**Background**

Clinics, special schools and families need a motorised sit-to-stand gait trainer for children who cannot stand or walk unaided. A carer straps the child in while seated. The trainer then raises the child to standing and moves the legs and arms as in walking. Dealers in assistive equipment buy it and lend the same trainer to one child after another, so it must fit many bodies.

We are a rehabilitation equipment maker with metalworking, welding, finishing, plastics, sewing and assembly shops. Foundries, moulders, composite shops and makers of drives and electronics supply the rest.

**Goals**

- Carry a user of up to 50 kg, on the seat or on either foot.
- Raise the child from sitting until the thighs are within 15° of upright, in 40 s or less. The trunk supports may shift by no more than 20 mm on the body.
- Step at up to 60 cycles a minute against 100 N fore and aft on each foot, with the whole weight on one foot. Withstand 250 N per foot for one second in a spasm.
- Step length adjustable from 90 mm or less to 115 mm or more; tools are allowed.
- Lowest seat top at 510 mm or less, with 130 mm of height adjustment. Seat depth adjustable by 50 mm. Calf support from 200 to 280 mm above the ankle.
- Lean the standing child back by at least 12°.

**Constraints**

- 300 trainers a year.
- An external 24 V, 280 W medical supply.
- IEC 60601-1. Moving gaps that a finger can enter stay at 25 mm or more.
- Support loads: 250 N rearward on the back, 250 N forward on the chest strap's anchor, 250 N on a calf support.
- Passes an 800 mm door, weighs at most 80 kg, and one carer can wheel it.
- Indoor use, wiped clean between users.

## Design

**What the child's weight and spasms ask for**

Three motions matter most: rising, stepping and leaning. Rising is hardest at the start, when the thighs are level. With all of the 500 N at the hip, 305 mm behind the knee, it takes 500 × 0.305 = 153 N m, plus the back's own weight. Stepping sets the main motor. Leaning is slow and only needs force.

**One crank for two feet and two hands**

A motor at each hip and knee is the obvious choice. But 100 N at a foot 0.7 m below the hip asks 70 N m of each hip drive. There would be four drives, and each would have to be lined up with every child's joints.

Instead each foot stands on a bar. A crank carries the bar's rear end and a rocking lever its front end. The levers run on upward as handles, so the arms swing with the legs at no extra drive. Rollers on a track could carry the front ends, but they would leave an open nip near the floor and nothing to move the hands.

The crank pins fit holes at radii of 40, 55 and 65 mm, for steps of 80, 110 and 130 mm. At the longest step, two feet resisting with 100 N ask 2 × 100 × 0.065 = 13 N m. The whole weight on one heel, 485 mm along a 791 mm bar, asks 500 × 0.065 × 485/791 = 20 N m. These peak a quarter turn apart, so together they need √(13² + 20²) = 24 N m. In a spasm it is 38 N m.

A 200 W brushless motor gives 0.64 N m. Through a 12.5:1 gearhead and a 4:1 toothed belt that becomes 0.64 × 12.5 × 0.81 × 4 × 0.97 = 25 N m at 60 rpm, with a peak of 50. A spring-applied brake holds the legs when power goes.

The bars pull on the crank pins 83 mm from the middle, outside 6204 bearings at 24 mm. A spasm loads a bearing with about 250 × 83/24 + 307 × 107/48 = 1.5 kN, against a static rating of about 6.5 kN.

The crank pin is a fitted bolt of 42CrMo4. Tightened to 45 N m it clamps with about 22 kN, and its spacer's face opens only at about 80 N m. The peak torque at the shortest radius gives 50/0.04 × 0.033 = 41 N m.

**From sitting to standing**

A seat on a single hinge would tip the backrest with it by 88°. Four equal steel links form a parallelogram, so the back stays upright while the seat swings. The knee pivot lies inside the cushion, which puts the raised seat behind the calves.

A 4,500 N self-locking actuator lies in the diagonal. Seated, its arm is 89 mm and gives 400 N m. Upright, the arm is 49 mm and gives 219 N m, when the weight stands almost over the pivot.

A second actuator of 1,500 N stands inside a square telescopic column and lifts the user and about 16 kg of seat and back, some 650 N. The seat hangs behind the column, so friction in the column's glides comes on top and is to be tested.

**A back that comes down while the seat goes up**

Over the swing the back column rises 330 mm, but the hips rise only about 125. A fixed backrest would ride 205 mm up the child. A third actuator could lower it, but it could also fall out of step.

So the backrest slides on the column, and a cord draws it down. The cord runs over three sheaves along the parallelogram, whose diagonal grows as the seat rises and takes the cord in. A damped 150 N gas spring keeps it taut and lifts the backrest again. The pull is estimated at 380 N at most, against a cord of 5 kN.

The column is 25 × 25 × 2 stainless tube. With 250 N on the middle of the back pad it sees 250 × 396 / 1,187 = 83 MPa just above its foot. The chest arms hinge on toothed locks that hold 50 N m. A 250 N pull on the strap anchor asks 250 × 0.176 = 44. Square rods carry that torque into the back's two yokes.

**Leaning the whole frame**

Hinging an upper frame on a lower one means two frames. Here the whole trainer tips about two ball-jointed rear feet, pushed up by one leg inside the front tower. A stroke of 240 mm, 899 mm ahead of the feet, gives 14.7°. With the machine's 640 N near mid-length and the standing user, the leg carries about 570 N of the actuator's 1,500.

The rear wheels sit high and stay 10 mm off the floor at full tilt. They touch only when the tiller lifts the front further.

**Ankles, calves and fingers**

Each calf post pivots at the ankle, and a long knob screw limits how far it goes back. The block around the post's tail stops it at 10° forward, however far the screw is backed out. A load of 250 N on the highest cuff puts 250 × 280/39 = 1.8 kN on the screw.

Where the bars enter the housing, plastic strips leave 3 mm on each side, too little for a finger. At the ends of the slot about 26 mm stay open. The seat pan is cut back by the same rule.

**How 300 a year are made**

At this volume, sand patterns, forming tools, lasers and jigs pay; die casting tools do not.

- The two bases are sand cast in A356, because ribs, bosses and splayed legs come in one piece. Draft is 3° and the seats are milled.
- Housing panels are laser cut and bent steel. Footplates and carriers are aluminium sheet.
- Tower and disc covers are vacuum formed ABS, with draft and rounded edges.
- Levers are bent steel tube. Pivot pins are turned and ground.
- Guides and caps with awkward shapes are printed in PA12.
- Seat, back, hip, chest and head pads are skinned foam, which wipes clean. Cuff pads are cut from sheet foam.

Motors, actuators, gas spring, bearings, locks, knobs and display are bought.

**Cables, assembly and service**

The display and tilt cables run down the tower, through the spine and up through the rear deck to one control board. The lift cable hangs in a loop under the seat and plugs into the lid. The stop button drops the motor relay and inhibits all drivers without software.

The crank drive is built on the bench together with the seat column and bolted on as a unit. Tower, bars, levers, housing, seat and handles follow. The rear panel goes on last, because the board's plugs are reached through its opening. To change the step, two screws free the disc cover and a spanner reaches the pin.

**Check against the brief**

- User 50 kg: met by the lift and tilt drives as worked above. The height drive's friction is open, and seat links, columns and foot bars still have to be worked out at 2.5 × 500 = 1,250 N; load test to follow.
- Rising: met, 88° in 25 s, 2° short of upright.
- Shift of the trunk supports: estimated at 11 to 14 mm either way from where they sit when the child is strapped in; to be tested.
- Stepping at 60 cycles a minute: 24 of 25 N m, before friction; to be tested.
- Spasm, 38 N m: met at half speed. At full speed it would take over 300 W from a 280 W supply, so the controller halves the speed as soon as the motor's current jumps. That leaves 38 × 3.14 / (0.81 × 0.97) = 152 W, before the motor's own losses. How fast it responds is to be tested.
- Step length: met, 80 to 130 mm.
- Seat: met, top at 462 mm, 150 mm of height and 60 mm of depth.
- Calf support: met, 200 to 280 mm. The slot for the cuff's knob ends there.
- Lean: met, 14.7°.
- Supply: met. The crank takes 10 of 11.7 A, so it runs alone.
- Support loads: met on paper for back column and stop screw, with the factor of 2.5 given below. Across its upper screw holes the column sees at most 250 × 405 / 806 = 126 MPa, and 2.5 × 126 = 315 of some 500. The stop screw's core sees 1,800/52 = 35 MPa, and 2.5 × 35 = 88 of 800. To be tested there and at the ankle. Missed by the chest lock: IEC 60601-1 asks 2.5 times the load of what holds a patient, so it must grow to 44 × 2.5 = 110 N m. A larger lock, its clamp and the hinge around them are still to be worked out. The ankle's shoulder screw is the weak spot: 1.8 + 0.25 = 2.05 kN acts 9 mm outside its M10 thread. Alone, the thread would see about 350 MPa on its core and pry at 10 mm of aluminium. So the cover outside the post is 6 mm thick and holds the screw's head, where it takes 2.05 × 9/22 = 0.8 kN. It is pushed forward against the head before its own screws are tightened, which takes up the play. Thread, cover and cover screws must still be calculated at 2.5 times these forces.
- Finger gaps: missed in places. The castor plate closes under the front base, so the tilt runs only while a key is held and its current is watched. Leaning back also closes the gap to the floor from 25.5 to 10 mm under the rear wheels, and from 30 to 12 mm under the leg ends. Coming upright again closes it to 10 mm under the seat column and the spine's bolts, and to 24 mm under the spine. Contact strips under the front base's rim and around these wheels, legs, column and spine must also stop and reverse it at a touch. Their profiles, their leads and their inputs on the control board are still to be worked out. The levers would pass the tiller's bare cheeks at 17 mm, so 14 mm covers of ABS fill the gap to 3. With an upright calf post a cuff would come within 3 mm of the cushion. The least lean of 10° adds 162 × sin 10° = 28 mm there, even at the lower edge of a cuff set to 200 mm. A cuff set to 317 mm would come within 7 mm of a lever hub. At 280 mm its pad stays 31 mm along the post and 27 mm across it from the hub's middle, which leaves √(31² + 27²) − 15 = 26 mm.
- IEC 60601-1 beyond the finger gaps: to be tested.
- 300 a year: met by the processes above.
- Door: met, 713 mm over the wheel axles with the chest supports closed.
- Mass: estimated at 65 to 69 kg with the supply; to be weighed.
- Wheeling by one carer: to be tested. The front must be lifted by 23°, and the housing's tail touches at 29°.
- Wiping: met for the frame and the skinned pads; to be tested on cuff pads and foam grips. Missed by the webbing straps, which need washing, so coated ones with plain buckles must replace them. How these close on foot and calf, in place of hook-and-loop tape, is still to be worked out.

Other trade-offs remain. The links have one length, so a short thigh is met by setting the back forward. Both in-line actuators are short for their strokes and need a supplier's word. The right grip can pass the display by only 2 mm, so the handles are turned out before use. A hard sideways pull may turn a handle in its friction clamp. A pinned lock must hold it, and leave out the angles that bring a grip within 25 mm of the display. Its holes for height and turn are still to be worked out.

**Still open**

The model that follows does not have the four changes below yet.

Release waits for the contact strips, the handle locks, the chest locks and the coated straps.

design.py (build123d, millimetres) builds the pieces and their assembly, and ends with product, the parts list, where each made piece names the folder of its shop programs. Its other words: bodies: what moves as one, the first standing still; joins: how the copies of a body hold; joints: a tree, each at 0 in the pose drawn; stops: copies that meet at the end of a range; loops: pins that close a linkage; couples: gears, screws, belts and cables; rocks: how it rocks; cables: drawn only; order: each copy with the way it comes from, and how far; show: about six seconds of the product at work; beside: lies by the product; bends: pressed aside as the other moves; carries: the load of its use; yearly: how many are made in a year; spec: the ratings, loads, sizes and flows of such a product; drives: what moves each axis; tools: tool points with their payload; harnesses: wires and cables with their ends, holds and runs, cut to length. Part 1 of 6:

FILE: design.py
"""Motorised sit-to-stand gait trainer for children. X points forward, Y to the user's left, Z up."""

import math
from collections import defaultdict

from build123d import *


X, Y, Z = Vector(1, 0, 0), Vector(0, 1, 0), Vector(0, 0, 1)
SIDES = {-1: "right", 1: "left"}
BOTTOM = (Align.CENTER, Align.CENTER, Align.MIN)
PITCH = {3: 0.5, 4: 0.7, 5: 0.8, 6: 1, 8: 1.25, 10: 1.5}  # ISO 261 coarse
CLEAR = {3: 3.4, 4: 4.5, 5: 5.5, 6: 6.6, 8: 9}  # ISO 273 medium
TAPPING_CORE, TAPPING_CLEAR = 2.8, 3.8  # ISO 7049 ST3.5
FINGER_GAP = 25  # IEC 60601-1, table 20

# Base castings and spine
CAST_WALL, CAST_DRAFT, PAD_STOCK = 6, 3, 1.5
REAR_RIM, DECK, LEG_TIP = 30, 60, 330
REAR_PLAN = [(422, 30, 60), (400, 86, 40), (292, 104, 200), (112, 200, 380), (9, 338, 4), (-67, 338, 4), (0, 135, 300)]
REAR_ROOM = [(416, 29, 54), (395, 80, 30), (290, 98, 200), (108, 195, 380), (30, 300, 8), (-48, 300, 8), (6, 136, 300)]
REAR_RIB_Y, REAR_RIB_Z = 50, 42
PLATE_SCREW_X, PLATE_BOSS_Z, PLATE_PAD_X, PLATE_SEAT = (50, 130, 205), 46, (25, 235), DECK + 1
CABLE_Y, CABLE_SLOT_X = -62, 68
FOOT_X, FOOT_Y, FOOT_H, FOOT_BALL_Z, FOOT_BALL_D = 4, 311, 21, 9, 10
WHEEL_X, WHEEL_Z, WHEEL_D, WHEEL_W = -50, 63, 75, 22  # set high and to the rear, well off the floor at every tilt of the leg; the trainer rolls on them only when the tiller lifts it further
WHEEL_BOSS_R, WHEEL_BOSS_Y, WHEEL_THREAD = 10, 302, 15
FRONT_RIM, FRONT_TOP, FRONT_TIP_TOP = 54, 90, 73  # the foot bars pass a finger gap above it
FRONT_PLAN = [(975, 0, 200), (915, 166, 10), (879, 160, 8), (866, 72, 55), (700, 52, 12)]
FRONT_ROOM = [(969, 0, 194), (913, 152, 6), (884, 152, 6), (871, 66, 60), (706, 46, 6)]
SPINE_W, SPINE_H, SPINE_WALL, SPINE_X = 60, 30, 3, (335, 800)
SPINE_SLEEVE_D, SPINE_SLEEVE_L = 13, SPINE_H - SPINE_WALL
SPINE_BOLT_Y, SPINE_REAR_BOLTS, SPINE_FRONT_BOLTS, FRONT_BOLT_SEAT = 17, (350, 400), (720, 785), 68
FRONT_CABLE_X, CABLE_NOTCH, GROMMET_HOLE = 856, 8, 18

# Crank drive
CRANK_X, CRANK_Z, CRANK_ANGLE = 105, 185, 172
CRANK_R, OTHER_CRANK_RS = 55, (40, 65)
DISC_D, DISC_Y, DISC_T, INDEX_R, INDEX_ANGLE = 164, 42, 8, 74, 207
PLATE_Y, PLATE_T, PLATE_TOP = 30, 10, 232
MAIN_BEARING, MAIN_BEARING_Y = (20, 47, 14), 17  # 6204
BEARING_PRESS, BEARING_SLIP, BEARING_FLOAT = 0.02, 0.02, 1.2  # seats N7 and H7
HOUSING_PCD, HOUSING_PILOT, HOUSING_SEAT, HOUSING_FLANGE_T = 72, 56, 87, 5
SHAFT_END, CAP_SEAT, CAP_T = 45.5, 46, 4
PULLEY_KEY, PULLEY_KEY_SEAT, DISC_KEY, DISC_KEY_SEAT, DISC_KEY_TOP = (8, 7, 25), 8.5, (6, 6, 14), 6.5, 12.8  # DIN 6885
BELT_PITCH, BELT_W, BELT_TEETH, MOTOR_TEETH, CRANK_TEETH = 5, 25, 130, 20, 80  # HTD 5M
BELT_CENTRES, BELT_ANGLE = 194.1, 27
MOTOR_X = CRANK_X - BELT_CENTRES * math.cos(math.radians(BELT_ANGLE))
MOTOR_Z = CRANK_Z - BELT_CENTRES * math.sin(math.radians(BELT_ANGLE))
MOTOR_SCREWS = [(a, b) for a in (-26, 26) for b in (-25, 25)]
MOTOR_AXIS, MOTOR_FRAME, MOTOR_L = (-26, -21), 60, 125  # a flange-60 brushless motor with its brake
SENSOR_X = CRANK_X + INDEX_R * math.cos(math.radians(INDEX_ANGLE))
SENSOR_Z = CRANK_Z + INDEX_R * math.sin(math.radians(INDEX_ANGLE))
BOARD_X, BOARD_Z, BOARD_L, BOARD_H, BOARD_T, STANDOFF = -75, 176, 150, 90, 1.6, 10
BOARD_HOLES = [(a, b) for a in (-70, 0, 70) for b in (-40, 40)]
BRIDGE_X, BRIDGE_Y, BRIDGE_PITCH = -42, 22, 15  # the crank motor's switches on the board
ACTUATOR_SOCKETS = {"TILT": (42, -1), "HEIGHT": (58, -1), "LIFT": (45, 1)}  # along the board, lower or upper edge
RESISTOR_AT, RESISTOR_L, RESISTOR_FOOT, RESISTOR_HOLES = (-125, 172), 65, 3.5, [(a, b) for a in (-18.5, 18.5) for b in (-17.5, 17.5)]

# Housing
PANEL_Y, PANEL_T, PANEL_FRONT, PANEL_TOP, SHELF_Z = 94, 2, 322, 263, 262  # at the longest step the foot bars stay a finger gap from shelf and deck
TAIL_X, TAIL_Z, TAIL_LEAN, TAIL_T, TAIL_H, EAR_BEND = -160, 68, 15, 3, 209, 25
FLOOR_RISE, TAIL_FLANGE, CLEAT_V = 13.5, (28, 171), 172  # the floor rises to the rear and ends in a bevel, so that the tail stays off the ground while the trainer is wheeled
BEVEL_RISE, BEVEL_L, FLOOR_L = 26.5, 62, 90
TAIL_SCREWS, TAIL_SCREW_IN = (38, 96, 154), 17
PANEL_FOOT_SCREWS, PANEL_FOOT_Y, CLINCH_HOLE = (22, 292), 81, 5.4
STRIP_X, STRIP_T, STRIP_Z, STRIP_SCREWS = 313.5, 15, (66, 256), (81, 129, 221)
STRIP_W, INNER_STRIP_W, INNER_STRIP_SCREWS = 18, 20, (120, 202)  # they leave 3 on each side of the foot bar
VENT_X, VENT_L, VENT_ZS = -103, 58, range(122, 195, 18)
STOP_BUTTON, POWER_SOCKET = (-82, 92), (-68, 63)
LID_T, LID_R, LID_TOP, LID_SKIRT, LID_X, LID_SCREWS, LID_SCREW_Z = 3, 9, 277, 238, (-205, 249), (-160, -40, 218), 250
LID_NOSE = 255
HANDSET_SOCKET, LIFT_SOCKET = (-105, -66), (0, -73)
DISC_COVER_D, DISC_COVER_H, FORMED_WALL, PIN_WINDOW_R = 206, 27, 2.2, 77
RING_T, RING_SCREW_R, RING_SCREW_ANGLES = 12, 89, (15, 165, 270)
COVER_LIFT, RIM_SCREW_Z = LID_T + 0.3, 8  # from the side panel
BAND_HOOK = (-120, 175, 76)
EAR_ROOT, EAR_ANGLE, EAR_L, EAR_H, EYELET_AT = (60, 48), 39, 122, 18, 104
BAND_WINDOW_H = 11

# Tower, tilt leg, tiller and display
AXLE_X, AXLE_Z, AXLE_D, TOWER_LEAN = 876, 493, 15, 4
TOWER, TOWER_ENDS = (50, 40, 2), (-420, 55)
FLANGE_T, FLANGE_SCREWS = 6, [(x, y) for x in (893, 938) for y in (-35, 35)]
TILT_LEG, TILT_LEG_TOP, TILT_CLOSED, TILT_STROKE = (40, 30, 2), -108, 412, 240
LINER_PLAY, LINER_SLIT, LINER_RIB, LEG_LINER_L = 0.35, 8, (2, 0.5), 70  # the slits pass the weld bead inside a tube
LEG_HOLE, LEG_HOLE_Z, TILLER_HOLE, TILLER_HOLES, CAP_TAB = 6, -335, 4, (-215, -150), (24, 20, 1.5)
CAP_PLAY, CAP_FRONT_PLAY, CAP_RIB_R, CAP_RIB_LEAD = 0.6, 0.1, 1, 5
LEG_BLOCK, LEG_BLOCK_TOP, LEG_SCREW_Y, LEG_SCREW_Z = (35, 25, 2.5), -392, 6.5, -399
LEG_BLOCK_X = (TILT_LEG[0] - LEG_BLOCK[0]) / 2 - TILT_LEG[2]
CASTOR_X, CASTOR_Y, CASTOR_D, CASTOR_H, CASTOR_HOLES, CASTOR_PLATE_T = 903, 100, 50, 60, 15, 5
COVER_PLAN = [(836, 122, 12), (930, 126, 100), (994, 146, 12), (926, 410, 80), (906, 456, 12), (832, 450, 16), (824, 260, 400)]
COVER_SCREWS, COVER_SEAM, COVER_WALL = [(10, -61), (10, -106), (10, -335)], 0.6, 2.4
TOWER_CABLE_ZS, TOWER_CABLE_HOLE, LINER_SCREW_Y, LINER_SCREW_Z = (-60, -92), 20, 29, 72
TILLER_X, TILLER_Z, TILLER_LEAN, TILLER_D, TILLER_ENDS, TILLER_SWING = 950, 405, 15, 24, (-345, 62), 60
TILLER_BLOCK, TILLER_BLOCK_ENDS, TILLER_MITRE, TILLER_SCREWS, CHEEK_T = (35, 50), (18, 83), 36, (30, 53), 5
STOP_PIN_D, TILLER_JOURNAL, CHEEK_SCREWS = 12, 20, [*[(0, v) for v in TILLER_SCREWS], (4, 78)]
CHEEK_COVER_T = 14  # leaves 3 to the arm levers, too little for a finger
STALK_D, STALK_WALL, STALK_FOOT, STALK_PATH, DISPLAY_SWIVEL = 14, 2, 32, (93, (150, -31), 235), 35

# Arm levers and handles
LEVER_Y, LEVER_D, LEVER_WALL, LEVER_TOP = 63, 32, 2, 208
SLIT_W, SLIT_L, SLEEVE_L, VENT_HOLE, VENT_HOLE_DOWN, COLLAR_DOWN, RELEASE_X = 3, 40, 70, 3, 45, 6, 21.5
LEVER_LEG, LEVER_BEND, LEVER_R = 181, 32, 340
LEVER_CHORD = 2 * LEVER_LEG * math.cos(math.radians(LEVER_BEND / 2))
LEVER_TANGENT = LEVER_R * math.tan(math.radians(LEVER_BEND / 2))
FORK_T, FORK_W, FORK_GAP, FORK_H, COPE_DEPTH = 5, 40, 22.5, 66, 11
FORK_R = FORK_GAP / 2 + FORK_T
LEVER_PATH = (LEVER_TOP + LEVER_LEG - LEVER_TANGENT, (LEVER_R, LEVER_BEND), LEVER_LEG - LEVER_TANGENT - FORK_H + COPE_DEPTH)
LEVER_JOURNAL, LEVER_BUSH_L, HUB_D, HUB_HALF, CUP_L, CUP_FLOOR = 18, 17, 25, 30, 10, 1.5
HUB_END = HUB_HALF - CUP_FLOOR - 1.1
HANDLE_D, HANDLE_WALL, HANDLE_FOOT, GRIP_D = 25, 2, 90, 38
HANDLE_STEM, HANDLE_BENDS, GRIP_LEAD = 433, ((60, 121), 168, (60, -130), 140), 12
HANDLE_SWIVEL = {-1: 20, 1: -23}

# Foot bars and carriers: sizes from the fork pin, along and square to the bar
BAR_W, BAR_H, BAR_END, BAR_GROOVE, BAR_BEVEL = 20, 50, -745, (10, 5), 4
BAR_EYE, HEAD_T, HEAD_SCREWS = (-791, 20), 18, [(u, w) for u in (-730, -685) for w in (-15, 15)]
PIN_BEARING = (12, 28, 8)  # 6001
CRANK_PIN_NECK = LEVER_Y + BAR_W / 2 - DISC_Y - DISC_T
CRANK_PIN_L = CRANK_PIN_NECK + HEAD_T
CRANK_PIN_THREAD, CRANK_PIN_HEAD, CRANK_PIN_FLATS = (-DISC_T, 1), (20, 8), 17
CLAMP_US, CLAMP_L, CLAMP_WALL, CLAMP_STUD, CLAMP_SCREW_U = (-250, -430), 40, 16, 25, 12
CARRIER_SET, CARRIER_TRAVEL, BAR_STOP_HEAD = 12, 25, 8.5  # at the longest step the rear stop keeps the heel a finger gap from the housing, and the front one keeps the cuff off the lever
BAR_STOPS = (CLAMP_US[1] + CARRIER_SET - (CLAMP_L + BAR_STOP_HEAD) / 2, CLAMP_US[0] + CARRIER_SET + CARRIER_TRAVEL + (CLAMP_L + BAR_STOP_HEAD) / 2)
BEAM_W, BEAM_T, BEAM_SCREW_U = 25.2, 15, 10
CARRIER_Y, CARRIER_W, CARRIER_T, CARRIER_TOP = 99, 100, 3, 92
HEEL_U, TOE_U, HEEL_R, HEEL_H, SOLE_SCREWS = -497, -240, 30, 56, [(u, y) for u in (-425, -280) for y in (-25, 25)]
ANKLE_U, ANKLE_W, ANKLE_T, ANKLE_FALL = -420, 110, 10, 37  # the posts fall no further, so that the cuffs stay off the levers
ANKLE_TAIL, TAIL_CROWN, STOP_SCREW_DROP = 42, 16, 39  # the stop screw's flat end bears on a crown of the post's tail, so it is only pushed along its axis
ANKLE_BOLTS, STOP_BLOCK_SCREWS = [(-442, 50), (-391, 54)], [(-463, 94), (-391, 92)]
STOP_BLOCK_US, STOP_BLOCK_WS, STOP_BLOCK_T, STOP_COVER_T, STOP_SCREW_D, STOP_SCREW_L = (-474, -378), (42, 104), 20, 6, 10, 120
ANKLE_LEAN, ANKLE_LEANS = 10, (25, 10)  # the shank's least lean, which the stop screw sets for the user's knee; the cuffs clear the seat at every setting
STRAP_W, STRAP_T, STRAP_HOLE, MAT_T = 20, 2, 6, 3
STRAP_LAY = STRAP_T + 0.1  # from one layer to the next
TAPE_T, CUFF_STRAP_W, CUFF_STRAP_START, CUFF_LAP = 1.2, 25, 14, 100  # hook and loop tape; the cuff's strap laps itself by so many degrees
WEBBING_W, WEBBING_T, WEBBING_FOLD, BELT_PLATE_T, BELT_SCREWS, BUCKLE_T = 50, 1.5, 2.25, 2, (-13, 13), 3
HEEL_STRAP, TOE_STRAP = (-452, 143, 186, 20), (-312, 112, 145, 14)  # screw along and above the bar, hanging length, degrees forward
POST_W, POST_T, POST_ENDS, POST_KNOB = 24, 16, (-50, 188), 163
SLIDE, SLIDE_ENDS, CUFF_TRAVEL, TICK_PITCH = (30.4, 26, 3), (128, 235), 80, 10  # the highest cuff stays a finger gap from the lever's hub
CUFF_BLOCK_L, CUFF_BLOCK_H, CUFF_TONGUE = 66, 40, 149
CUFF_R, CUFF_T, CUFF_H, CUFF_LEG, CUFF_AT, CUFF_PAD_T = 48, 5, 76, 40, (26, 280), 8
CUFF_SCREWS = [(0, 260), (20, 260)]

# Seat column and parallelogram
COLUMN_X, OUTER_COLUMN, OUTER_ENDS, INNER_COLUMN, INNER_ENDS = 280, (60, 60, 5), (10, 282), (45, 45, 3), (33, 339)
DOWEL_HOLE_Z, DOWEL_SLOT_Z, DOWEL_SLOT_L = 80, 215, 10
COLUMN_DOWELS, COLUMN_DOWEL, LINER_COLLAR = [(COLUMN_X, z) for z in (DOWEL_HOLE_Z, DOWEL_SLOT_Z)], (8, 14), 3
COLUMN_SCREWS = [(x + a, z) for a in (-15, 15) for x, z in COLUMN_DOWELS]
COLUMN_LINER_L, LINER_PEG, LINER_PEG_AT = 105, (8, 4), (12, -25)
HEIGHT_PIN_Z, HEIGHT_LEAD_Z, HEIGHT_CLOSED, HEIGHT_STROKE = 22, 24, 308, 150
EYE_W, PUSH_ROD_D, LIFT_ROD_D, IN_LINE_MOTOR_L = 24, 20, 24, 88
KNEE_X, KNEE_Z, LINK_L, LINK_H, LINK_T, LINK_DROP, SEAT_SWING = 365, 436, 305, 28, 10, (-52, -80), 88
LINK_RISE, LINK_CRANK = 26, 54  # the links are cranked up to a knee pivot inside the cushion, so that the raised seat stands behind the calves
HIP_X, HIP_Z = KNEE_X - LINK_L, KNEE_Z - LINK_RISE
CHEEK_Y, SEAT_PLATE_T, PIN_D = INNER_COLUMN[1] / 2, 6, 12
LINK_Y = CHEEK_Y + SEAT_PLATE_T + 1.1
LINK_GRIP, COLUMN_GRIP, HEAD_PIN_L = 2 * (LINK_Y + LINK_T) + 1, OUTER_COLUMN[1] + 0.8, 55
CORD_D, SHEAVE_R, SHEAVE_RIM, SHEAVE_W, SHEAVE_PLAY = 2.5, 14, 16, 7, 0.2  # the back cord runs on three link pins, outside the left links
GUARD_GAP, GUARD_WALL, GUARD_WAIST, GUARD_WASHER = 0.5, 2, 20, (6.4, 12, 1.6)  # the guards keep a slack cord in its grooves and fingers out of them
GUARD_RIMS = {"hip": (60, 176), "lower hip": (182, 356), "knee": (250, 340)}  # degrees from ahead, over the top
GUARD_R, GUARD_W = SHEAVE_RIM + GUARD_GAP + GUARD_WALL, SHEAVE_W + GUARD_GAP + GUARD_WALL
CORD_ANCHOR, CORD_SCREW, THIMBLE = (-7, -31), (8, 10, 6, 9, 4), (7, 9, 9)  # the anchor's place from a link's front eye sets the backrest's travel
SHEAVE_Y = LINK_Y + LINK_T + SHEAVE_PLAY
CORD_Y, SHEAVE_GRIP = SHEAVE_Y + SHEAVE_W / 2, LINK_GRIP + SHEAVE_PLAY + GUARD_W
LIFT_CLOSED, LIFT_STROKE, LIFT_FLOOR = 257, 128, 36  # its end switches stop the seat at -1 and 89 degrees
PAN_Z, PAN_T, PAN_SCREWS, CUSHION_T = HIP_Z + LINK_H / 2, 6, (150, 218, 286), 32
SEAT_PLAN = [(362, 22, 8), (400, 34, 20), (400, 128, 30), (250, 156, 300), (58, 150, 55), (58, 24, 18), (130, 24, 6)]
PAN_CUT_X, PAN_CUT_Y, PAN_FRONT = 300, CHEEK_Y + SEAT_PLATE_T + FINGER_GAP + 1.5, 392  # the pan is cut back a finger gap from the knee and hip plates
PAN_REAR_CUT_Y = SHEAVE_Y + GUARD_W + FINGER_GAP + 1.5  # and from the cord's guard
SEAT_BUCKLE_X, KNEE_BRIDGE_Z = 392, 422
RAIL_X, RAIL_L, RAIL_Y, RAIL_T, RAIL_HOLE_Z, RAIL_PITCH, RAIL_SCREWS, RAIL_SCREW_Y = 172, 146, 210, 4, 446, 26, (-45, 45), 128
HIP_KNOB_X, HIP_BRACKET_T, HIP_DOWEL, HIP_BUCKLE_Y = RAIL_X - 2 * RAIL_PITCH, 10, (8, 14), 197
HIP_DOWEL_HOLE = HIP_DOWEL[0] - 0.02
HIP_PAD_AT, HIP_PAD, HIP_BELT_Z = (132, 548), (108, 120, 38), 572

# Back, chest supports and headrest
BACK_X, BACK_TUBE, BACK_ENDS = 5, (25, 25, 2), (427, 1035)
HIP_BLOCK_L, HIP_BLOCK_H, BACK_SCREWS, HIP_SCREWS = 80, 40, (436, 458), [(x, 447) for x in (-52, -17)]
DEPTH_TRAVEL = 60  # the seat is 281 to 221 deep
SLIDE_GAP, SLIDE_TOP, BACK_TRAVEL = 42, 1075, 200  # the back cord draws the backrest down its column as the seat swings up, so that it keeps its distance from the hip belt
SLIDE_X = BACK_X - SLIDE_GAP
GAS_ROD_D, GAS_TUBE_D, GAS_THREAD, GAS_L, GAS_PIN = 8, 19, 10, 455, (6, 28)
GAS_FOOT = BACK_ENDS[0] + HIP_BLOCK_H
YOKE_ZS, YOKE_T, YOKE_FRONT, YOKE_BOSS, BACK_SCREW_Y = (692, 1016), 15, 90, 26, 42
CORD_EYE_Z, CORD_EYE_R, CORD_EYE_WIRE, CORD_BOLT_L = YOKE_ZS[0] + YOKE_T / 2, 7.5, 5, 40
CORD_BRACKET_W, CORD_BRACKET_T, CORD_BRACKET_H = 24, 4, 28
ROD_X, ROD_Y, ROD_W, ROD_R, ROD_PLAY, ROD_SOCKET = 76, 87, 16, 2.5, 0.2, 10  # square, so that the rods carry the chest supports' torque into the yokes
BACK_PLATE_T, BACK_PAD_T, BACK_SEAM = 4, 20, (13, 2, 1)
BACK_PLAN = [(58, 692, 12), (56, 890, 40), (96, 950, 40), (96, 1035, 12), (19, 1035, 12), (19, 982, 4)]
COLLAR_W, COLLAR_H, COLLAR_Z, GUIDE_ZS = 45, 30, 1041, (707, 850, 986)
STEM_W, STEM_ENDS, STEM_PIVOT_Z, HEAD_PIVOT, HEAD_LINK_T, HEAD_LUG_W = 20, (940, 1135), 1122, (50, 1076), 6, 30  # the column passes between the head links
HEAD_REACH, HEAD_TILT, HEAD_FLAT, HEAD_R, HEAD_WRAP, HEAD_PLATE_T = 18, 5, 30, 125, 99, 5
HEAD_H, HEAD_TIP_H, HEADREST_T, HEAD_SEAMS = 88, 53, 28, (21, 57)
CHEST_Z, CHEST_OPEN, CHEST_RANGE = {-1: 772, 1: 735}, {-1: 124, 1: 96}, (10, 130)
CHEST_HINGE, CHEST_BRACKET_H, CHEST_SLOT, CHEST_STOP = (-23, 48), 50, 30, 15
LOCK_D, LOCK_T, LOCK_LIFT, LOCK_PIN_R, LOCK_PIN, HINGE_BORE = 27, 4, 1, 9, (4, 12), 10
KNUCKLE_H, KNUCKLE_SCREW_Z = CHEST_SLOT - 2 * LOCK_T - LOCK_LIFT, 5.5
CHEST_BACK, CHEST_START, CHEST_R, CHEST_WRAP, CHEST_PAD, CHEST_ARM_T, CHEST_ARM_H = 14, 36, 124, 85, (24, 74), 8, 50
CHEST_ARM_WRAP, CHEST_ARM_TIP, CHEST_ANCHOR = 68, 40, 10
HANDSET_Y, HANDSET_L, RAIL_THREAD, RAIL_REACH = -84, 114, 12, 78
SUPPLY_AT, SUPPLY_TURN, SUPPLY = (-425, -330), 118, (200, 85, 38)


def sin(degrees):
    return math.sin(math.radians(degrees))


def cos(degrees):
    return math.cos(math.radians(degrees))


def facing(point, way, across=None):
    """A place at the point whose z points along way."""
    return Location(Plane(point, x_dir=across or (Y if abs(way.X) > 0.9 else X), z_dir=way))


def upright(y, x=0, z=0):
    """The place of a plate drawn in side view: its thickness runs from y toward the right side."""
    return facing((x, y, z), -Y)


def beside(side, y, thickness, x=0, z=0):
    """The place of such a plate on either side, with its inner face y from the middle."""
    return upright(y + thickness if side > 0 else -y, x, z)


def outline(*corners):
    """A face through corners (x, y) or (x, y, radius)."""
    if sum(a[0] * b[1] - a[1] * b[0] for a, b in zip(corners, corners[1:] + corners[:1])) < 0:
        corners = corners[::-1]
    with BuildSketch() as face:
        Polygon(*[c[:2] for c in corners], align=None)
        for c in corners:
            if len(c) > 2:
                fillet(face.vertices().sort_by_distance((c[0], c[1], 0))[0], c[2])
    return face.sketch


def about_x(half):
    return outline(*half, *[(c[0], -c[1], *c[2:]) for c in half[::-1] if c[1]])


def about_y(half):
    return outline(*half, *[(-c[0], *c[1:]) for c in half[::-1] if c[0]])


def track(start, heading, moves, aside=0):
    """Edges along straights (a length) and bends (radius, degrees to the left), shifted aside to the left."""
    (x, y), edges = start, []
    spot = lambda x, y, h: (x - aside * sin(h), y + aside * cos(h))
    for move in moves:
        first = spot(x, y, heading)
        if isinstance(move, tuple):
            r = math.copysign(*move)
            cx, cy = x - r * sin(heading), y + r * cos(heading)
            half, heading = heading + move[1] / 2, heading + move[1]
            x, y = cx + r * sin(heading), cy - r * cos(heading)
            edges.append(Edge.make_three_point_arc(first, spot(cx + r * sin(half), cy - r * cos(half), half), spot(x, y, heading)))
        else:
            x, y = x + move * cos(heading), y + move * sin(heading)
            edges.append(Edge.make_line(first, spot(x, y, heading)))
    return edges


def band(thickness, start, heading, *moves, aside=0, part=slice(None)):
    """The section of a strip whose middle follows a track, or a part of it."""
    left, right = (track(start, heading, moves, aside + way * thickness / 2)[part] for way in (1, -1))
    face = Face(Wire([*right, Edge.make_line(right[-1] @ 1, left[-1] @ 1), *left[::-1], Edge.make_line(left[0] @ 0, right[0] @ 0)]))
    return face if face.normal_at().Z > 0 else -face


def tube_section(w, h, wall):
    with BuildSketch() as face:
        RectangleRounded(w, h, 2 * wall)
        RectangleRounded(w - 2 * wall, h - 2 * wall, wall, mode=Mode.SUBTRACT)
    return face.sketch


def bent_tube(d, bore, start, heading, moves):
    """Sweeps a tube along a track in the XZ plane."""
    path = Plane.XZ * Wire(track(start, heading, moves))
    mouth = Plane(path @ 0, z_dir=path % 0)
    sweep(Face(Wire.make_circle(d / 2, mouth), [Wire.make_circle(bore / 2, mouth)]), path)


def turn(*profile, mode=Mode.ADD):
    """Revolves corners (radius, z) about Z."""
    revolve(Plane.XZ * outline(*profile), Axis.Z, mode=mode)


def drill(points, way, d, depth, sink=0):
    """Holes from the points along way; sink is the diameter of a 90 degree countersink."""
    with Locations(*[facing(p, way) for p in points]):
        Cylinder(d / 2, depth, align=BOTTOM, mode=Mode.SUBTRACT)
        if sink:
            Cone(sink / 2, d / 2, (sink - d) / 2, align=BOTTOM, mode=Mode.SUBTRACT)


def tap(points, way, d, depth):
    """Blind tapped holes, with the core drilled three pitches further."""
    drill(points, way, d, depth)
    drill(points, way, round(d - PITCH[d] + 0.01, 1), depth + 3 * PITCH[d])


def countersink(points, way, d, depth):
    drill(points, way, CLEAR[d], depth, 2.24 * d)  # ISO 10642


def pierce(points, d):
    """Round holes in the sketch in hand."""
    with Locations(*points):
        Circle(d / 2, mode=Mode.SUBTRACT)


def folded(middle, out, angle, t, r):
    """The plane of a flange folded up (or down) from an edge of a sheet on XY; its y runs away from the bend."""
    lift = t + r if angle > 0 else -r
    return Plane(Location(Plane(middle, x_dir=out.cross(Z), z_dir=Z)) * Pos(0, 0, lift) * Rot(angle, 0, 0) * Pos(0, 0, -lift))


def fold(middle, out, width, angle, t, r, flange):
    """Adds the bend and the flange."""
    edge = Plane(middle, x_dir=out.cross(Z), z_dir=Z)
    section = Face(Wire.make_polygon([edge.from_local_coords(p) for p in ((-width / 2, 0, 0), (width / 2, 0, 0), (width / 2, 0, t), (-width / 2, 0, t))]))
    revolve(section, Axis(edge.origin + Z * (t + r if angle > 0 else -r), edge.x_dir * math.copysign(1, angle)), abs(angle))
    extrude(folded(middle, out, angle, t, r) * flange, t)


def top_edges(builder):
    return builder.faces().sort_by(Axis.Z)[-1].outer_wire().edges()


# Frames of the links as they stand
TOWER_AT = Pos(AXLE_X, 0, AXLE_Z) * Rot(0, -TOWER_LEAN, 0)
LINER_AT = TOWER_AT * facing((0, 0, TOWER_ENDS[0]), -Z)
TILLER_AT = Pos(TILLER_X, 0, TILLER_Z) * Rot(0, -TILLER_LEAN, 0)
TAIL_AT = facing((TAIL_X, 0, TAIL_Z), Vector(cos(TAIL_LEAN), 0, sin(TAIL_LEAN)))
BEVEL_V = BEVEL_L * sin(BEVEL_RISE - FLOOR_RISE) / cos(TAIL_LEAN + FLOOR_RISE)  # where the bevel meets the housing's back
EAR_PLANE = folded((0, TAIL_H, 0), Y, EAR_BEND, TAIL_T, TAIL_T)
EARS = {s: Pos(s * EAR_ROOT[0], EAR_ROOT[1]) * Rot(0, 0, 90 - s * (90 - EAR_ANGLE)) for s in SIDES}


def point(place, x=0, y=0, z=0):
    return (place * Pos(x, y, z)).position


def four_bar(side):
    """The frames of one side's crank, foot bar and arm lever."""
    angle = CRANK_ANGLE + 180 * (side > 0)
    px, pz = CRANK_X + CRANK_R * cos(angle), CRANK_Z + CRANK_R * sin(angle)
    span, bar = math.hypot(px - AXLE_X, pz - AXLE_Z), math.hypot(*BAR_EYE)
    chord = math.degrees(math.atan2(pz - AXLE_Z, px - AXLE_X) + math.acos((span**2 + LEVER_CHORD**2 - bar**2) / (2 * span * LEVER_CHORD)))
    fx, fz = AXLE_X + LEVER_CHORD * cos(chord), AXLE_Z + LEVER_CHORD * sin(chord)
    slope = math.degrees(math.atan2(pz - fz, fx - px) - math.atan2(BAR_EYE[1], -BAR_EYE[0]))
    return (facing((CRANK_X, 0, CRANK_Z), Y * side, Vector(cos(angle), 0, sin(angle))),
            Pos(fx, 0, fz) * Rot(0, slope, 0),
            Pos(AXLE_X, side * LEVER_Y, AXLE_Z) * Rot(0, LEVER_BEND / 2 - 90 - chord, 0))


CRANK_AT, BAR_AT, LEVER_AT = ({s: four_bar(s)[k] for s in SIDES} for k in range(3))
FORK_AT = Pos(0, 0, -LEVER_LEG) * Rot(0, -LEVER_BEND, 0) * Pos(0, 0, -LEVER_LEG)
CARRIER_AT = {s: BAR_AT[s] * Pos(CARRIER_SET) for s in SIDES}
ANKLE_AT = Pos(ANKLE_U, 0, ANKLE_W) * Rot(0, ANKLE_FALL, 0)
TILLER_STOP = point(TOWER_AT, -(TOWER[0] + STOP_PIN_D) / 2, 0, (TOWER[0] + STOP_PIN_D) / 2 * math.tan(math.radians(TILLER_SWING / 2)))
CARRIER_SIDE = CARRIER_Y + CARRIER_W / 2
POST_Y = CARRIER_SIDE + ANKLE_T + 1.1
CUFF_TONGUE_T = POST_Y - CARRIER_Y - CUFF_R
SOLE_W = CARRIER_TOP + CARRIER_T
TILT_LEG_FOOT = (CASTOR_H + CASTOR_PLATE_T - AXLE_Z) / cos(TOWER_LEAN)


def stop_screw_tip(lean):
    """How far ahead of the ankle the stop screw meets the tail of the leaning post."""
    return TAIL_CROWN + (POST_W / 2 - TAIL_CROWN) * cos(lean) - ANKLE_TAIL * sin(lean)


def tower_x(z):
    return AXLE_X + (AXLE_Z - z) * math.tan(math.radians(TOWER_LEAN))


# ---------------------------------------------------------------- base

def plate_pad(side, more=0):
    return Pos(0, side * (PLATE_Y + PLATE_T / 2)) * about_x([(PLATE_PAD_X[1] + more, 8 + more, 6 + more), (PLATE_PAD_X[0] - more, 8 + more, 6 + more)])


def wheel_boss():
    """On the end of the left leg; the wheel's axle is screwed into it."""
    r, slope, top = WHEEL_BOSS_R, math.tan(math.radians(CAST_DRAFT)), 2 * DECK - REAR_RIM
    with BuildPart() as boss:
        with BuildSketch(Plane.XZ):
            with Locations((WHEEL_X, WHEEL_Z)):
                Circle(r)
                add(about_y([(r / cos(CAST_DRAFT) + (WHEEL_Z - REAR_RIM) * slope, REAR_RIM - WHEEL_Z), (r * cos(CAST_DRAFT), r * sin(CAST_DRAFT))]))
        extrude(amount=-500)
        extrude(Plane.YZ * outline((WHEEL_BOSS_Y, REAR_RIM), (LEG_TIP + 3, REAR_RIM), (LEG_TIP + 1, top), (WHEEL_BOSS_Y + (top - REAR_RIM) * slope, top)), 500, both=True, mode=Mode.INTERSECT)
        fillet([e for e in boss.faces().sort_by(Axis.Y)[0].edges() if e.center().Z > REAR_RIM + 1], 3)
    return boss.part


def rear_shell():
    """The rear base's outside as it leaves the sand, with stock on the ends of the legs and on the drive plates' pads."""
    with BuildPart() as shell:
        extrude(Plane.XY.offset(REAR_RIM) * about_x(REAR_PLAN), DECK - REAR_RIM, taper=CAST_DRAFT)
        extrude(Plane.YZ * about_y([(LEG_TIP + 3, REAR_RIM), (LEG_TIP + 2, DECK)]), 500, both=True, mode=Mode.INTERSECT)
        fillet([e for e in top_edges(shell) if abs(e.center().Y) < LEG_TIP], 5)
        for s in SIDES:
            extrude(Plane.XY.offset(DECK) * plate_pad(s), PLATE_SEAT + PAD_STOCK - DECK, taper=CAST_DRAFT)
        boss = wheel_boss()
        add([boss, boss.mirror(Plane.XZ)])
        fillet([e for e in shell.edges(Select.NEW) if e.center().Z > REAR_RIM + 1 and abs(e.center().Y) < LEG_TIP], 3)
    return shell.part


def rear_room():
    with BuildPart() as room:
        extrude(Plane.XY.offset(REAR_RIM) * about_x(REAR_ROOM), DECK - CAST_WALL - REAR_RIM, taper=CAST_DRAFT)
        with BuildSketch(Plane((0, 0, DECK), x_dir=X, z_dir=-Z)):  # ribs beside the column and the spine
            with Locations((305, -REAR_RIB_Y), (305, REAR_RIB_Y)):
                SlotOverall(160, 7)
        extrude(amount=DECK - REAR_RIB_Z, taper=CAST_DRAFT, mode=Mode.SUBTRACT)
        with Locations(*[(x, s * (PLATE_Y + PLATE_T / 2), PLATE_BOSS_Z) for x in PLATE_SCREW_X for s in SIDES]):
            Cone(6.5, 9, DECK - PLATE_BOSS_Z, align=BOTTOM, mode=Mode.SUBTRACT)
        fillet(room.faces().sort_by(Axis.Z)[-1].edges(), 3)
    return room.part


def column_window():
    return Pos(COLUMN_X, 0) * about_x([(32, 39, 7), (-32, 39, 7)])


def cable_slot():
    return Pos(CABLE_SLOT_X, CABLE_Y) * about_x([(24, 11, 8), (-24, 11, 8)])


def make_rear_base():
    with BuildPart() as base:
        add(rear_shell())
        add(rear_room(), mode=Mode.SUBTRACT)
        Box(1000, 2 * LEG_TIP, 200, mode=Mode.INTERSECT)
        for s in SIDES:
            extrude(Plane.XY.offset(PLATE_SEAT) * plate_pad(s), PAD_STOCK, mode=Mode.SUBTRACT)
        extrude(column_window(), DECK, mode=Mode.SUBTRACT)
        extrude(cable_slot(), DECK, mode=Mode.SUBTRACT)
        with Locations((SPINE_X[0] + 50, 0, 0)):
            Box(110, SPINE_W + 1, FRONT_RIM, align=BOTTOM, mode=Mode.SUBTRACT)
        drill([(x, s * SPINE_BOLT_Y, DECK) for x in SPINE_REAR_BOLTS for s in SIDES], -Z, CLEAR[8], 10)
        drill([(x, s * (PLATE_Y + PLATE_T / 2), PLATE_SEAT) for x in PLATE_SCREW_X for s in SIDES], -Z, CLEAR[5], 20)
        drill([(x, s * PANEL_FOOT_Y, DECK) for x in PANEL_FOOT_SCREWS for s in SIDES], -Z, 4, 10)
        for s in SIDES:
            tap([(FOOT_X, s * FOOT_Y, REAR_RIM)], Z, 8, 16)
            tap([(WHEEL_X, s * LEG_TIP, WHEEL_Z)], Y * -s, 8, WHEEL_THREAD)
    return base.part


def front_shell(plan, drop):
    """The front base's outside, or its room: drafted sides under a crown that falls to the wings and to the rear."""
    top, tip = FRONT_TOP - drop, FRONT_TIP_TOP - drop
    with BuildPart() as shell:
        extrude(Plane.XY.offset(FRONT_RIM) * about_x(plan), FRONT_TOP - FRONT_RIM + 2, taper=CAST_DRAFT)
        extrude(Plane.YZ * about_y([(170, 0), (170, tip), (58, top, 100)]), 1000, mode=Mode.INTERSECT)
        extrude(Plane.XZ * outline((690, tip), (850, top + 4), (690, top + 4)), 100, both=True, mode=Mode.SUBTRACT)
        crown = [f for f in shell.faces() if f.normal_at().Z > 0.5]
        rim = [e for f in crown for e in f.edges() if sum(e in g.edges() for g in crown) == 1]
        fillet(rim, 3 if drop else 4)
    return shell.part


def front_room():
    with BuildPart() as room:
        add(front_shell(FRONT_ROOM, CAST_WALL))
        with Locations(*[(x, s * SPINE_BOLT_Y, FRONT_RIM) for x in SPINE_FRONT_BOLTS for s in SIDES]):
            Cone(8, 11, 40, align=BOTTOM, mode=Mode.SUBTRACT)
    return room.part


def tower_window():
    return Pos(tower_x(FRONT_TOP - CAST_WALL / 2), 0) * about_x([(26.5, 21.5, 5.5), (-26.5, 21.5, 5.5)])


def make_front_base():
    with BuildPart() as base:
        add(front_shell(FRONT_PLAN, 0))
        add(front_room(), mode=Mode.SUBTRACT)
        extrude(tower_window(), FRONT_TOP, mode=Mode.SUBTRACT)
        bolts = [(x, s * SPINE_BOLT_Y, FRONT_BOLT_SEAT) for x in SPINE_FRONT_BOLTS for s in SIDES]
        drill(bolts, -Z, CLEAR[8], 20)
        drill(bolts, Z, 14, 30)
        drill([(x, y, FRONT_TOP) for x, y in FLANGE_SCREWS], -Z, CLEAR[6], 10)
        drill([(FRONT_CABLE_X, 0, FRONT_TOP)], -Z, GROMMET_HOLE, 10)
    return base.part


def make_spine():
    with BuildPart() as spine:
        extrude(Plane.YZ * tube_section(SPINE_W, SPINE_H, SPINE_WALL), SPINE_X[1] - SPINE_X[0])
        bolts = [(x - SPINE_X[0], s * SPINE_BOLT_Y, 0) for x in SPINE_REAR_BOLTS + SPINE_FRONT_BOLTS for s in SIDES]
        drill(bolts, Z, CLEAR[8], SPINE_H / 2)
        drill(bolts, -Z, SPINE_SLEEVE_D, SPINE_H / 2)
    return spine.part


def make_spine_sleeve():
    """Carries a bolt's pull through the hollow of the spine."""
    r, bore = SPINE_SLEEVE_D / 2 - 0.1, CLEAR[8] / 2
    with BuildPart() as sleeve:
        turn((bore, 0), (r - 0.5, 0), (r, 0.5), (r, SPINE_SLEEVE_L), (bore, SPINE_SLEEVE_L))
    return sleeve.part


# ---------------------------------------------------------------- crank drive

def housing_screws():
    return [(HOUSING_PCD / 2 * cos(a), HOUSING_PCD / 2 * sin(a)) for a in range(45, 360, 90)]


def drive_plate(tail):
    front = STRIP_X - STRIP_T / 2
    with BuildPart() as plate:
        with BuildSketch():
            add(outline((front, PLATE_SEAT), (front, PLATE_TOP, 6), *tail))
            pierce([(CRANK_X, CRANK_Z)], HOUSING_PILOT)
            pierce([(CRANK_X + a, CRANK_Z + b) for a, b in housing_screws()], 5)
            pierce(COLUMN_SCREWS, CLEAR[5])
            pierce(COLUMN_DOWELS, COLUMN_DOWEL[0])  # the dowels bring both bearings in line and carry the seat
            with Locations((200, 155)):
                RectangleRounded(70, 110, 15, mode=Mode.SUBTRACT)
        extrude(amount=PLATE_T)
        tap([(x, PLATE_SEAT, PLATE_T / 2) for x in PLATE_SCREW_X], Y, 5, 13)
        tap([(front, z, PLATE_T / 2) for z in INNER_STRIP_SCREWS], -X, 4, 12)
    return plate.part


def make_right_drive_plate():
    rear, top, low = BOARD_X - BOARD_L / 2 - 3, BOARD_Z + BOARD_H / 2 + 3, BOARD_Z - BOARD_H / 2 - 3
    with BuildPart() as plate:
        add(drive_plate([(40, PLATE_TOP, 20), (10, top, 20), (rear, top, 6), (rear, low, 6), (-10, low, 15), (25, PLATE_SEAT)]))
        with BuildSketch():
            with Locations((BOARD_X + 36, BOARD_Z)):
                RectangleRounded(52, 60, 10)
        extrude(amount=PLATE_T, mode=Mode.SUBTRACT)
        drill([(CRANK_X, CRANK_Z, PLATE_T)], -Z, HOUSING_SEAT, HOUSING_FLANGE_T)
        drill([(BOARD_X + a, BOARD_Z + b, 0) for a, b in BOARD_HOLES], Z, 3, PLATE_T)
        drill([(RESISTOR_AT[0] + a, RESISTOR_AT[1] + b, 0) for a, b in RESISTOR_HOLES], Z, 4, PLATE_T)
        drill([(SENSOR_X, SENSOR_Z, 0)], Z, 8, PLATE_T)  # M8 x 1
    return plate.part


def make_left_drive_plate():
    with BuildPart() as plate:
        add(drive_plate([(55, PLATE_TOP, 30), (-5, MOTOR_Z + 37, 20), (MOTOR_X - 46, MOTOR_Z + 37, 6), (MOTOR_X - 46, PLATE_SEAT + 2, 6), (MOTOR_X - 25, PLATE_SEAT - 3, 20), (-30, PLATE_SEAT - 3), (-20, PLATE_SEAT)]))
        with BuildSketch(Plane((MOTOR_X, MOTOR_Z, 0))):  # the motor slides 3 each way to tension the belt
            SlotCenterToCenter(6, 40, rotation=BELT_ANGLE)
            with Locations(*MOTOR_SCREWS):
                SlotCenterToCenter(6, 7.5, rotation=BELT_ANGLE)
        extrude(amount=PLATE_T, mode=Mode.SUBTRACT)
        drill([(CRANK_X, CRANK_Z, 0)], Z, HOUSING_SEAT, HOUSING_FLANGE_T)
    return plate.part


def make_bearing_housing():
    """Z runs outward from the middle of the machine, as on the shaft, the discs and their pins. It draws out of its plate, and a new belt passes through that hole.
    The bearing slides in its seat: the right one stops on a shim, and a wave spring behind the left one takes up the column's tolerance."""
    seat, pilot, r = (MAIN_BEARING[1] + BEARING_SLIP) / 2, HOUSING_PILOT / 2 - 0.02, HOUSING_SEAT / 2 - 0.5
    inner, floor, face = MAIN_BEARING_Y - 1, MAIN_BEARING_Y + MAIN_BEARING[2] + BEARING_FLOAT, PLATE_Y + PLATE_T
    under = face - HOUSING_FLANGE_T
    with BuildPart() as housing:
        turn((seat + 0.6, inner), (pilot - 0.6, inner), (pilot, inner + 0.6), (pilot, under), (r - 0.5, under), (r, under + 0.5), (r, face),
             (21, face), (20.5, face - 0.5), (20.5, floor), (seat, floor), (seat, inner + 0.6))
        countersink([(a, b, face) for a, b in housing_screws()], -Z, 5, HOUSING_FLANGE_T)
    return housing.part


def keyway(end, way=1):
    """The floor of the pulley's keyway (end 0), or of one of a disc's two, which lie half a turn apart."""
    width, _, length = DISC_KEY if end else PULLEY_KEY
    with BuildSketch(Plane((way * (DISC_KEY_SEAT if end else PULLEY_KEY_SEAT), 0, end * SHAFT_END), x_dir=Z, z_dir=X * way)) as floor:
        SlotOverall(2 * length + width if end else length, width)
    return floor.sketch

def make_crankshaft():
    seat = MAIN_BEARING[0] / 2
    half = [(12.5, MAIN_BEARING_Y - 0.5), (12, MAIN_BEARING_Y), (seat, MAIN_BEARING_Y), (seat, SHAFT_END - 0.6), (seat - 0.6, SHAFT_END), (0, SHAFT_END)]
    with BuildPart() as shaft:
        turn(*half, *[(r, -z) for r, z in half[::-1]])
        extrude(keyway(0), 6, mode=Mode.SUBTRACT)
        for s in SIDES:
            for way in SIDES:
                extrude(keyway(s, way), 6, mode=Mode.SUBTRACT)
            tap([(0, 0, s * SHAFT_END)], Z * -s, 8, 18)
            drill([(0, 0, s * SHAFT_END)], Z * -s, 8, 1, sink=9.6)
    return shaft.part


def make_crank_disc():
    hub, bore, face, r = MAIN_BEARING_Y + MAIN_BEARING[2], MAIN_BEARING[0] / 2, DISC_Y + DISC_T, DISC_D / 2
    with BuildPart() as disc:
        turn((bore + 0.5, hub), (14, hub), (14, hub + 1), (19, hub + 1), (19, DISC_Y), (r - 0.5, DISC_Y), (r, DISC_Y + 0.5), (r, face - 0.5), (r - 0.5, face),
             (16, face), (16, CAP_SEAT), (bore, CAP_SEAT), (bore, hub + 0.5))
        with Locations((0, 0, hub)):
            Box(2 * DISC_KEY_TOP, DISC_KEY[0], CAP_SEAT - hub, align=BOTTOM, mode=Mode.SUBTRACT)
        drill([(x, 0, DISC_Y) for x in (CRANK_R, *[-other for other in OTHER_CRANK_RS])], Z, 10, DISC_T)
        drill([(INDEX_R, 0, DISC_Y)], Z, 9, DISC_T)
    return disc.part


def make_shaft_cap():
    with BuildPart() as cap:
        turn((0, 0), (15, 0), (15.5, 0.5), (15.5, CAP_T - 0.5), (15, CAP_T), (0, CAP_T))
        drill([(0, 0, CAP_T)], -Z, 11, CAP_T, sink=2.24 * 8)  # ISO 10642
    return cap.part


def make_crank_pin():
    """A fitted bolt that draws the bar head's bearings and the spacer against the disc, at 45 N m. Backed out by the disc's thickness, it goes to another hole with the bar on it."""
    (tip, run), (head_d, head_h), grip, r = CRANK_PIN_THREAD, CRANK_PIN_HEAD, CRANK_PIN_L, PIN_BEARING[0] / 2 - 0.01
    with BuildPart() as pin:
        turn((0, tip), (4.2, tip), (5, tip + 0.8), (5, run), (3.9, run), (3.9, run + 2.5), (r - 0.5, run + 2.5), (r, run + 3), (r, grip), (8, grip), (8, grip + 1),
             (head_d / 2, grip + 1), (head_d / 2, grip + head_h - 0.5), (head_d / 2 - 0.5, grip + head_h), (0, grip + head_h))
        with Locations(*[(s * (CRANK_PIN_FLATS / 2 + 5), 0, grip) for s in SIDES]):
            Box(10, head_d, head_h, align=BOTTOM, mode=Mode.SUBTRACT)
    return pin.part


def make_pin_spacer():
    bore, neck, end = PIN_BEARING[0] / 2 + 0.05, CRANK_PIN_NECK - 1, CRANK_PIN_L - 2 * PIN_BEARING[2]
    with BuildPart() as spacer:
        turn((bore, 0), (11.5, 0), (12, 0.5), (12, neck), (8, neck), (8, end), (bore, end))
    return spacer.part


def make_control_board():
    with BuildPart() as board:
        with BuildSketch():
            Rectangle(BOARD_L, BOARD_H)
            pierce(BOARD_HOLES, 3.2)
            pierce([(x, way * (BOARD_H / 2 - 4.6)) for x, way in ACTUATOR_SOCKETS.values()], 3)
        extrude(amount=BOARD_T)
    return board.part


# ---------------------------------------------------------------- housing

def side_panel(side):
    """Drawn in side view; the foot and the shelf fold toward the middle."""
    t, step, shelf_from = PANEL_T, -6, LID_X[1] + 2
    low, high = DECK + 2 * t, SHELF_Z - 2 * t
    peak = TAIL_X - (PANEL_TOP - TAIL_Z) * math.tan(math.radians(TAIL_LEAN))
    foot, shelf, tail = PANEL_FRONT - step - 3, PANEL_FRONT - shelf_from, point(TAIL_AT, y=BEVEL_V)
    bevel = [(tail.X, tail.Z, 8), (tail.X + BEVEL_L * cos(BEVEL_RISE), tail.Z - BEVEL_L * sin(BEVEL_RISE), 8)]
    with BuildPart() as panel:
        with BuildSketch():
            add(outline(*bevel, (step - 4, TAIL_Z - (step - 4 - TAIL_X) * math.tan(math.radians(FLOOR_RISE)), 4), (step, DECK), (step, low + 3), (step + 3, low + 3), (step + 3, low), (PANEL_FRONT, low), (PANEL_FRONT, high),
                        (shelf_from, high), (shelf_from, high - 3), (shelf_from - 3, high - 3), (shelf_from - 3, PANEL_TOP, 4), (peak, PANEL_TOP, 4)))
            with Locations((CRANK_X, CRANK_Z + 50)):  # window for the crank pin
                SlotCenterToCenter(100, 2 * PIN_WINDOW_R, rotation=90, mode=Mode.SUBTRACT)
            with Locations(*[(VENT_X, z) for z in VENT_ZS]):
                SlotOverall(VENT_L, 3.5, mode=Mode.SUBTRACT)
            pierce([(p.X, p.Z) for p in (point(TAIL_AT, 0, v, TAIL_SCREW_IN) for v in TAIL_SCREWS)] + [(STRIP_X, z) for z in STRIP_SCREWS], CLEAR[4])
            pierce([(CRANK_X + RING_SCREW_R * cos(a), CRANK_Z + RING_SCREW_R * sin(a)) for a in RING_SCREW_ANGLES], 4)  # flush studs, as the bar head sweeps over them
            pierce([(x, LID_SCREW_Z) for x in LID_SCREWS], CLINCH_HOLE)
            if side < 0:
                pierce([STOP_BUTTON, POWER_SOCKET], 16.2)
        extrude(amount=t)
        fold((PANEL_FRONT - foot / 2, low, 0), -Y, foot, 90 * side, t, t, about_y([(foot / 2, 0), (foot / 2, 17, 3)]))
        fold((PANEL_FRONT - shelf / 2, high, 0), Y, shelf, 90 * side, t, t, about_y([(shelf / 2, 0), (shelf / 2, 58, 4)]))
        inward = t / 2 + side * (PANEL_Y + t / 2 - PANEL_FOOT_Y)
        drill([(x, DECK, inward) for x in PANEL_FOOT_SCREWS], Y, CLEAR[4], t)
        drill([(PANEL_FOOT_SCREWS[1], SHELF_Z, inward)], -Y, 8, t)  # for the driver
    return panel.part


def make_right_panel():
    return side_panel(-1)


def make_left_panel():
    return side_panel(1)


def make_rear_panel():
    """The housing's back and floor, rising into the two ears that guide the elastic band."""
    t, half = TAIL_T, PANEL_Y - 2 * TAIL_T
    (low, high), corner, kink = TAIL_FLANGE, 90 - TAIL_LEAN - BEVEL_RISE, BEVEL_RISE - FLOOR_RISE
    setback = lambda angle: 2 * t * math.tan(math.radians(angle / 2))
    knee, bevel = BEVEL_V + setback(corner), BEVEL_L - setback(corner) - setback(kink)
    with BuildPart() as floor:
        fold((0, bevel, 0), Y, 2 * half, kink, t, t, about_y([(half, 0), (half, FLOOR_L, 5)]))
    with BuildSketch() as ears:
        add(about_y([(half, 0), (half, 26, 25), (183, 122, 19), (156, 152, 19), (40, 72, 40)]))
        pierce([point(ear, u) for ear in EARS.values() for u in (0, EAR_L)], TAPPING_CLEAR)
    with BuildPart() as panel:
        extrude(about_y([(half, knee), (half, low - 4), (half - 3, low - 4), (half - 3, low), (half, low), (half, high), (half - 3, high), (half - 3, high + 4), (half, high + 4), (half, TAIL_H)]), t)
        fold((0, TAIL_H, 0), Y, 2 * half, EAR_BEND, t, t, ears.sketch)
        fold((0, knee, 0), -Y, 2 * half, corner, t, t, about_y([(half, 0), (half, bevel)]))
        add(folded((0, knee, 0), -Y, corner, t, t) * floor.part)
        for s in SIDES:
            fold((s * half, (low + high) / 2, 0), X * s, high - low, 90, t, t, about_y([((high - low) / 2, 0), ((high - low) / 2, 19, 4)]))
            drill([(s * PANEL_Y, v, TAIL_SCREW_IN) for v in TAIL_SCREWS], X * -s, CLINCH_HOLE, t)
        drill([(0, CLEAT_V + s * 13.5, 0) for s in SIDES], Z, CLINCH_HOLE, t)  # band cleat
    return panel.part


def make_lid():
    """Black sheet, bent hot; z = 0 is its underside."""
    half, front = PANEL_Y + PANEL_T - LID_R, LID_X[1] - LID_R - LID_T
    middle, length, shoulder = (LID_X[0] + front) / 2, front - LID_X[0], LID_TOP - LID_T - LID_R
    with BuildPart() as lid:
        with BuildSketch():
            add(about_x([(front, half), (LID_X[0], half)]))
            pierce([HANDSET_SOCKET, LIFT_SOCKET], 16.2)
        extrude(amount=LID_T)
        for s in SIDES:
            with BuildSketch(mode=Mode.PRIVATE) as skirt:
                add(outline((-s * length / 2, 0), (s * length / 2, 0), (s * length / 2, 2), (s * (length / 2 + 13), 2, 8), (s * (length / 2 + 13), shoulder - LID_SKIRT, 2), (-s * length / 2, shoulder - LID_SKIRT, 8)))
                pierce([(s * (CRANK_X - middle), shoulder - CRANK_Z)], 2 * PIN_WINDOW_R)
                pierce([(s * (x - middle), shoulder - LID_SCREW_Z) for x in LID_SCREWS], CLEAR[4])
            fold((middle, s * half, 0), Y * s, length, -90, LID_T, LID_R, skirt.sketch)
        fold((front, 0, 0), X, 2 * half - 1, -90, LID_T, LID_R, about_y([(half - 0.5, 0), (half - 0.5, 2), (half + 6, 2, 1), (half + 6, shoulder - LID_NOSE, 3)]))
    return lid.part


def disc_cover_form(inset):
    r, h = DISC_COVER_D / 2 - inset, DISC_COVER_H - inset
    with BuildPart() as form:
        turn((0, 0), (r, 0), (r - h * math.tan(math.radians(3)), h, 7 - inset), (0, h))
    return form.part


def make_disc_cover():
    """Comes off with two screws; a spanner then reaches the crank pin's head, to change the step length."""
    with BuildPart() as cover:
        add(disc_cover_form(0))
        add(disc_cover_form(FORMED_WALL), mode=Mode.SUBTRACT)
        for s in SIDES:
            drill([(s * DISC_COVER_D / 2, 0, RIM_SCREW_Z - COVER_LIFT)], X * -s, CLEAR[3], 5)
    return cover.part
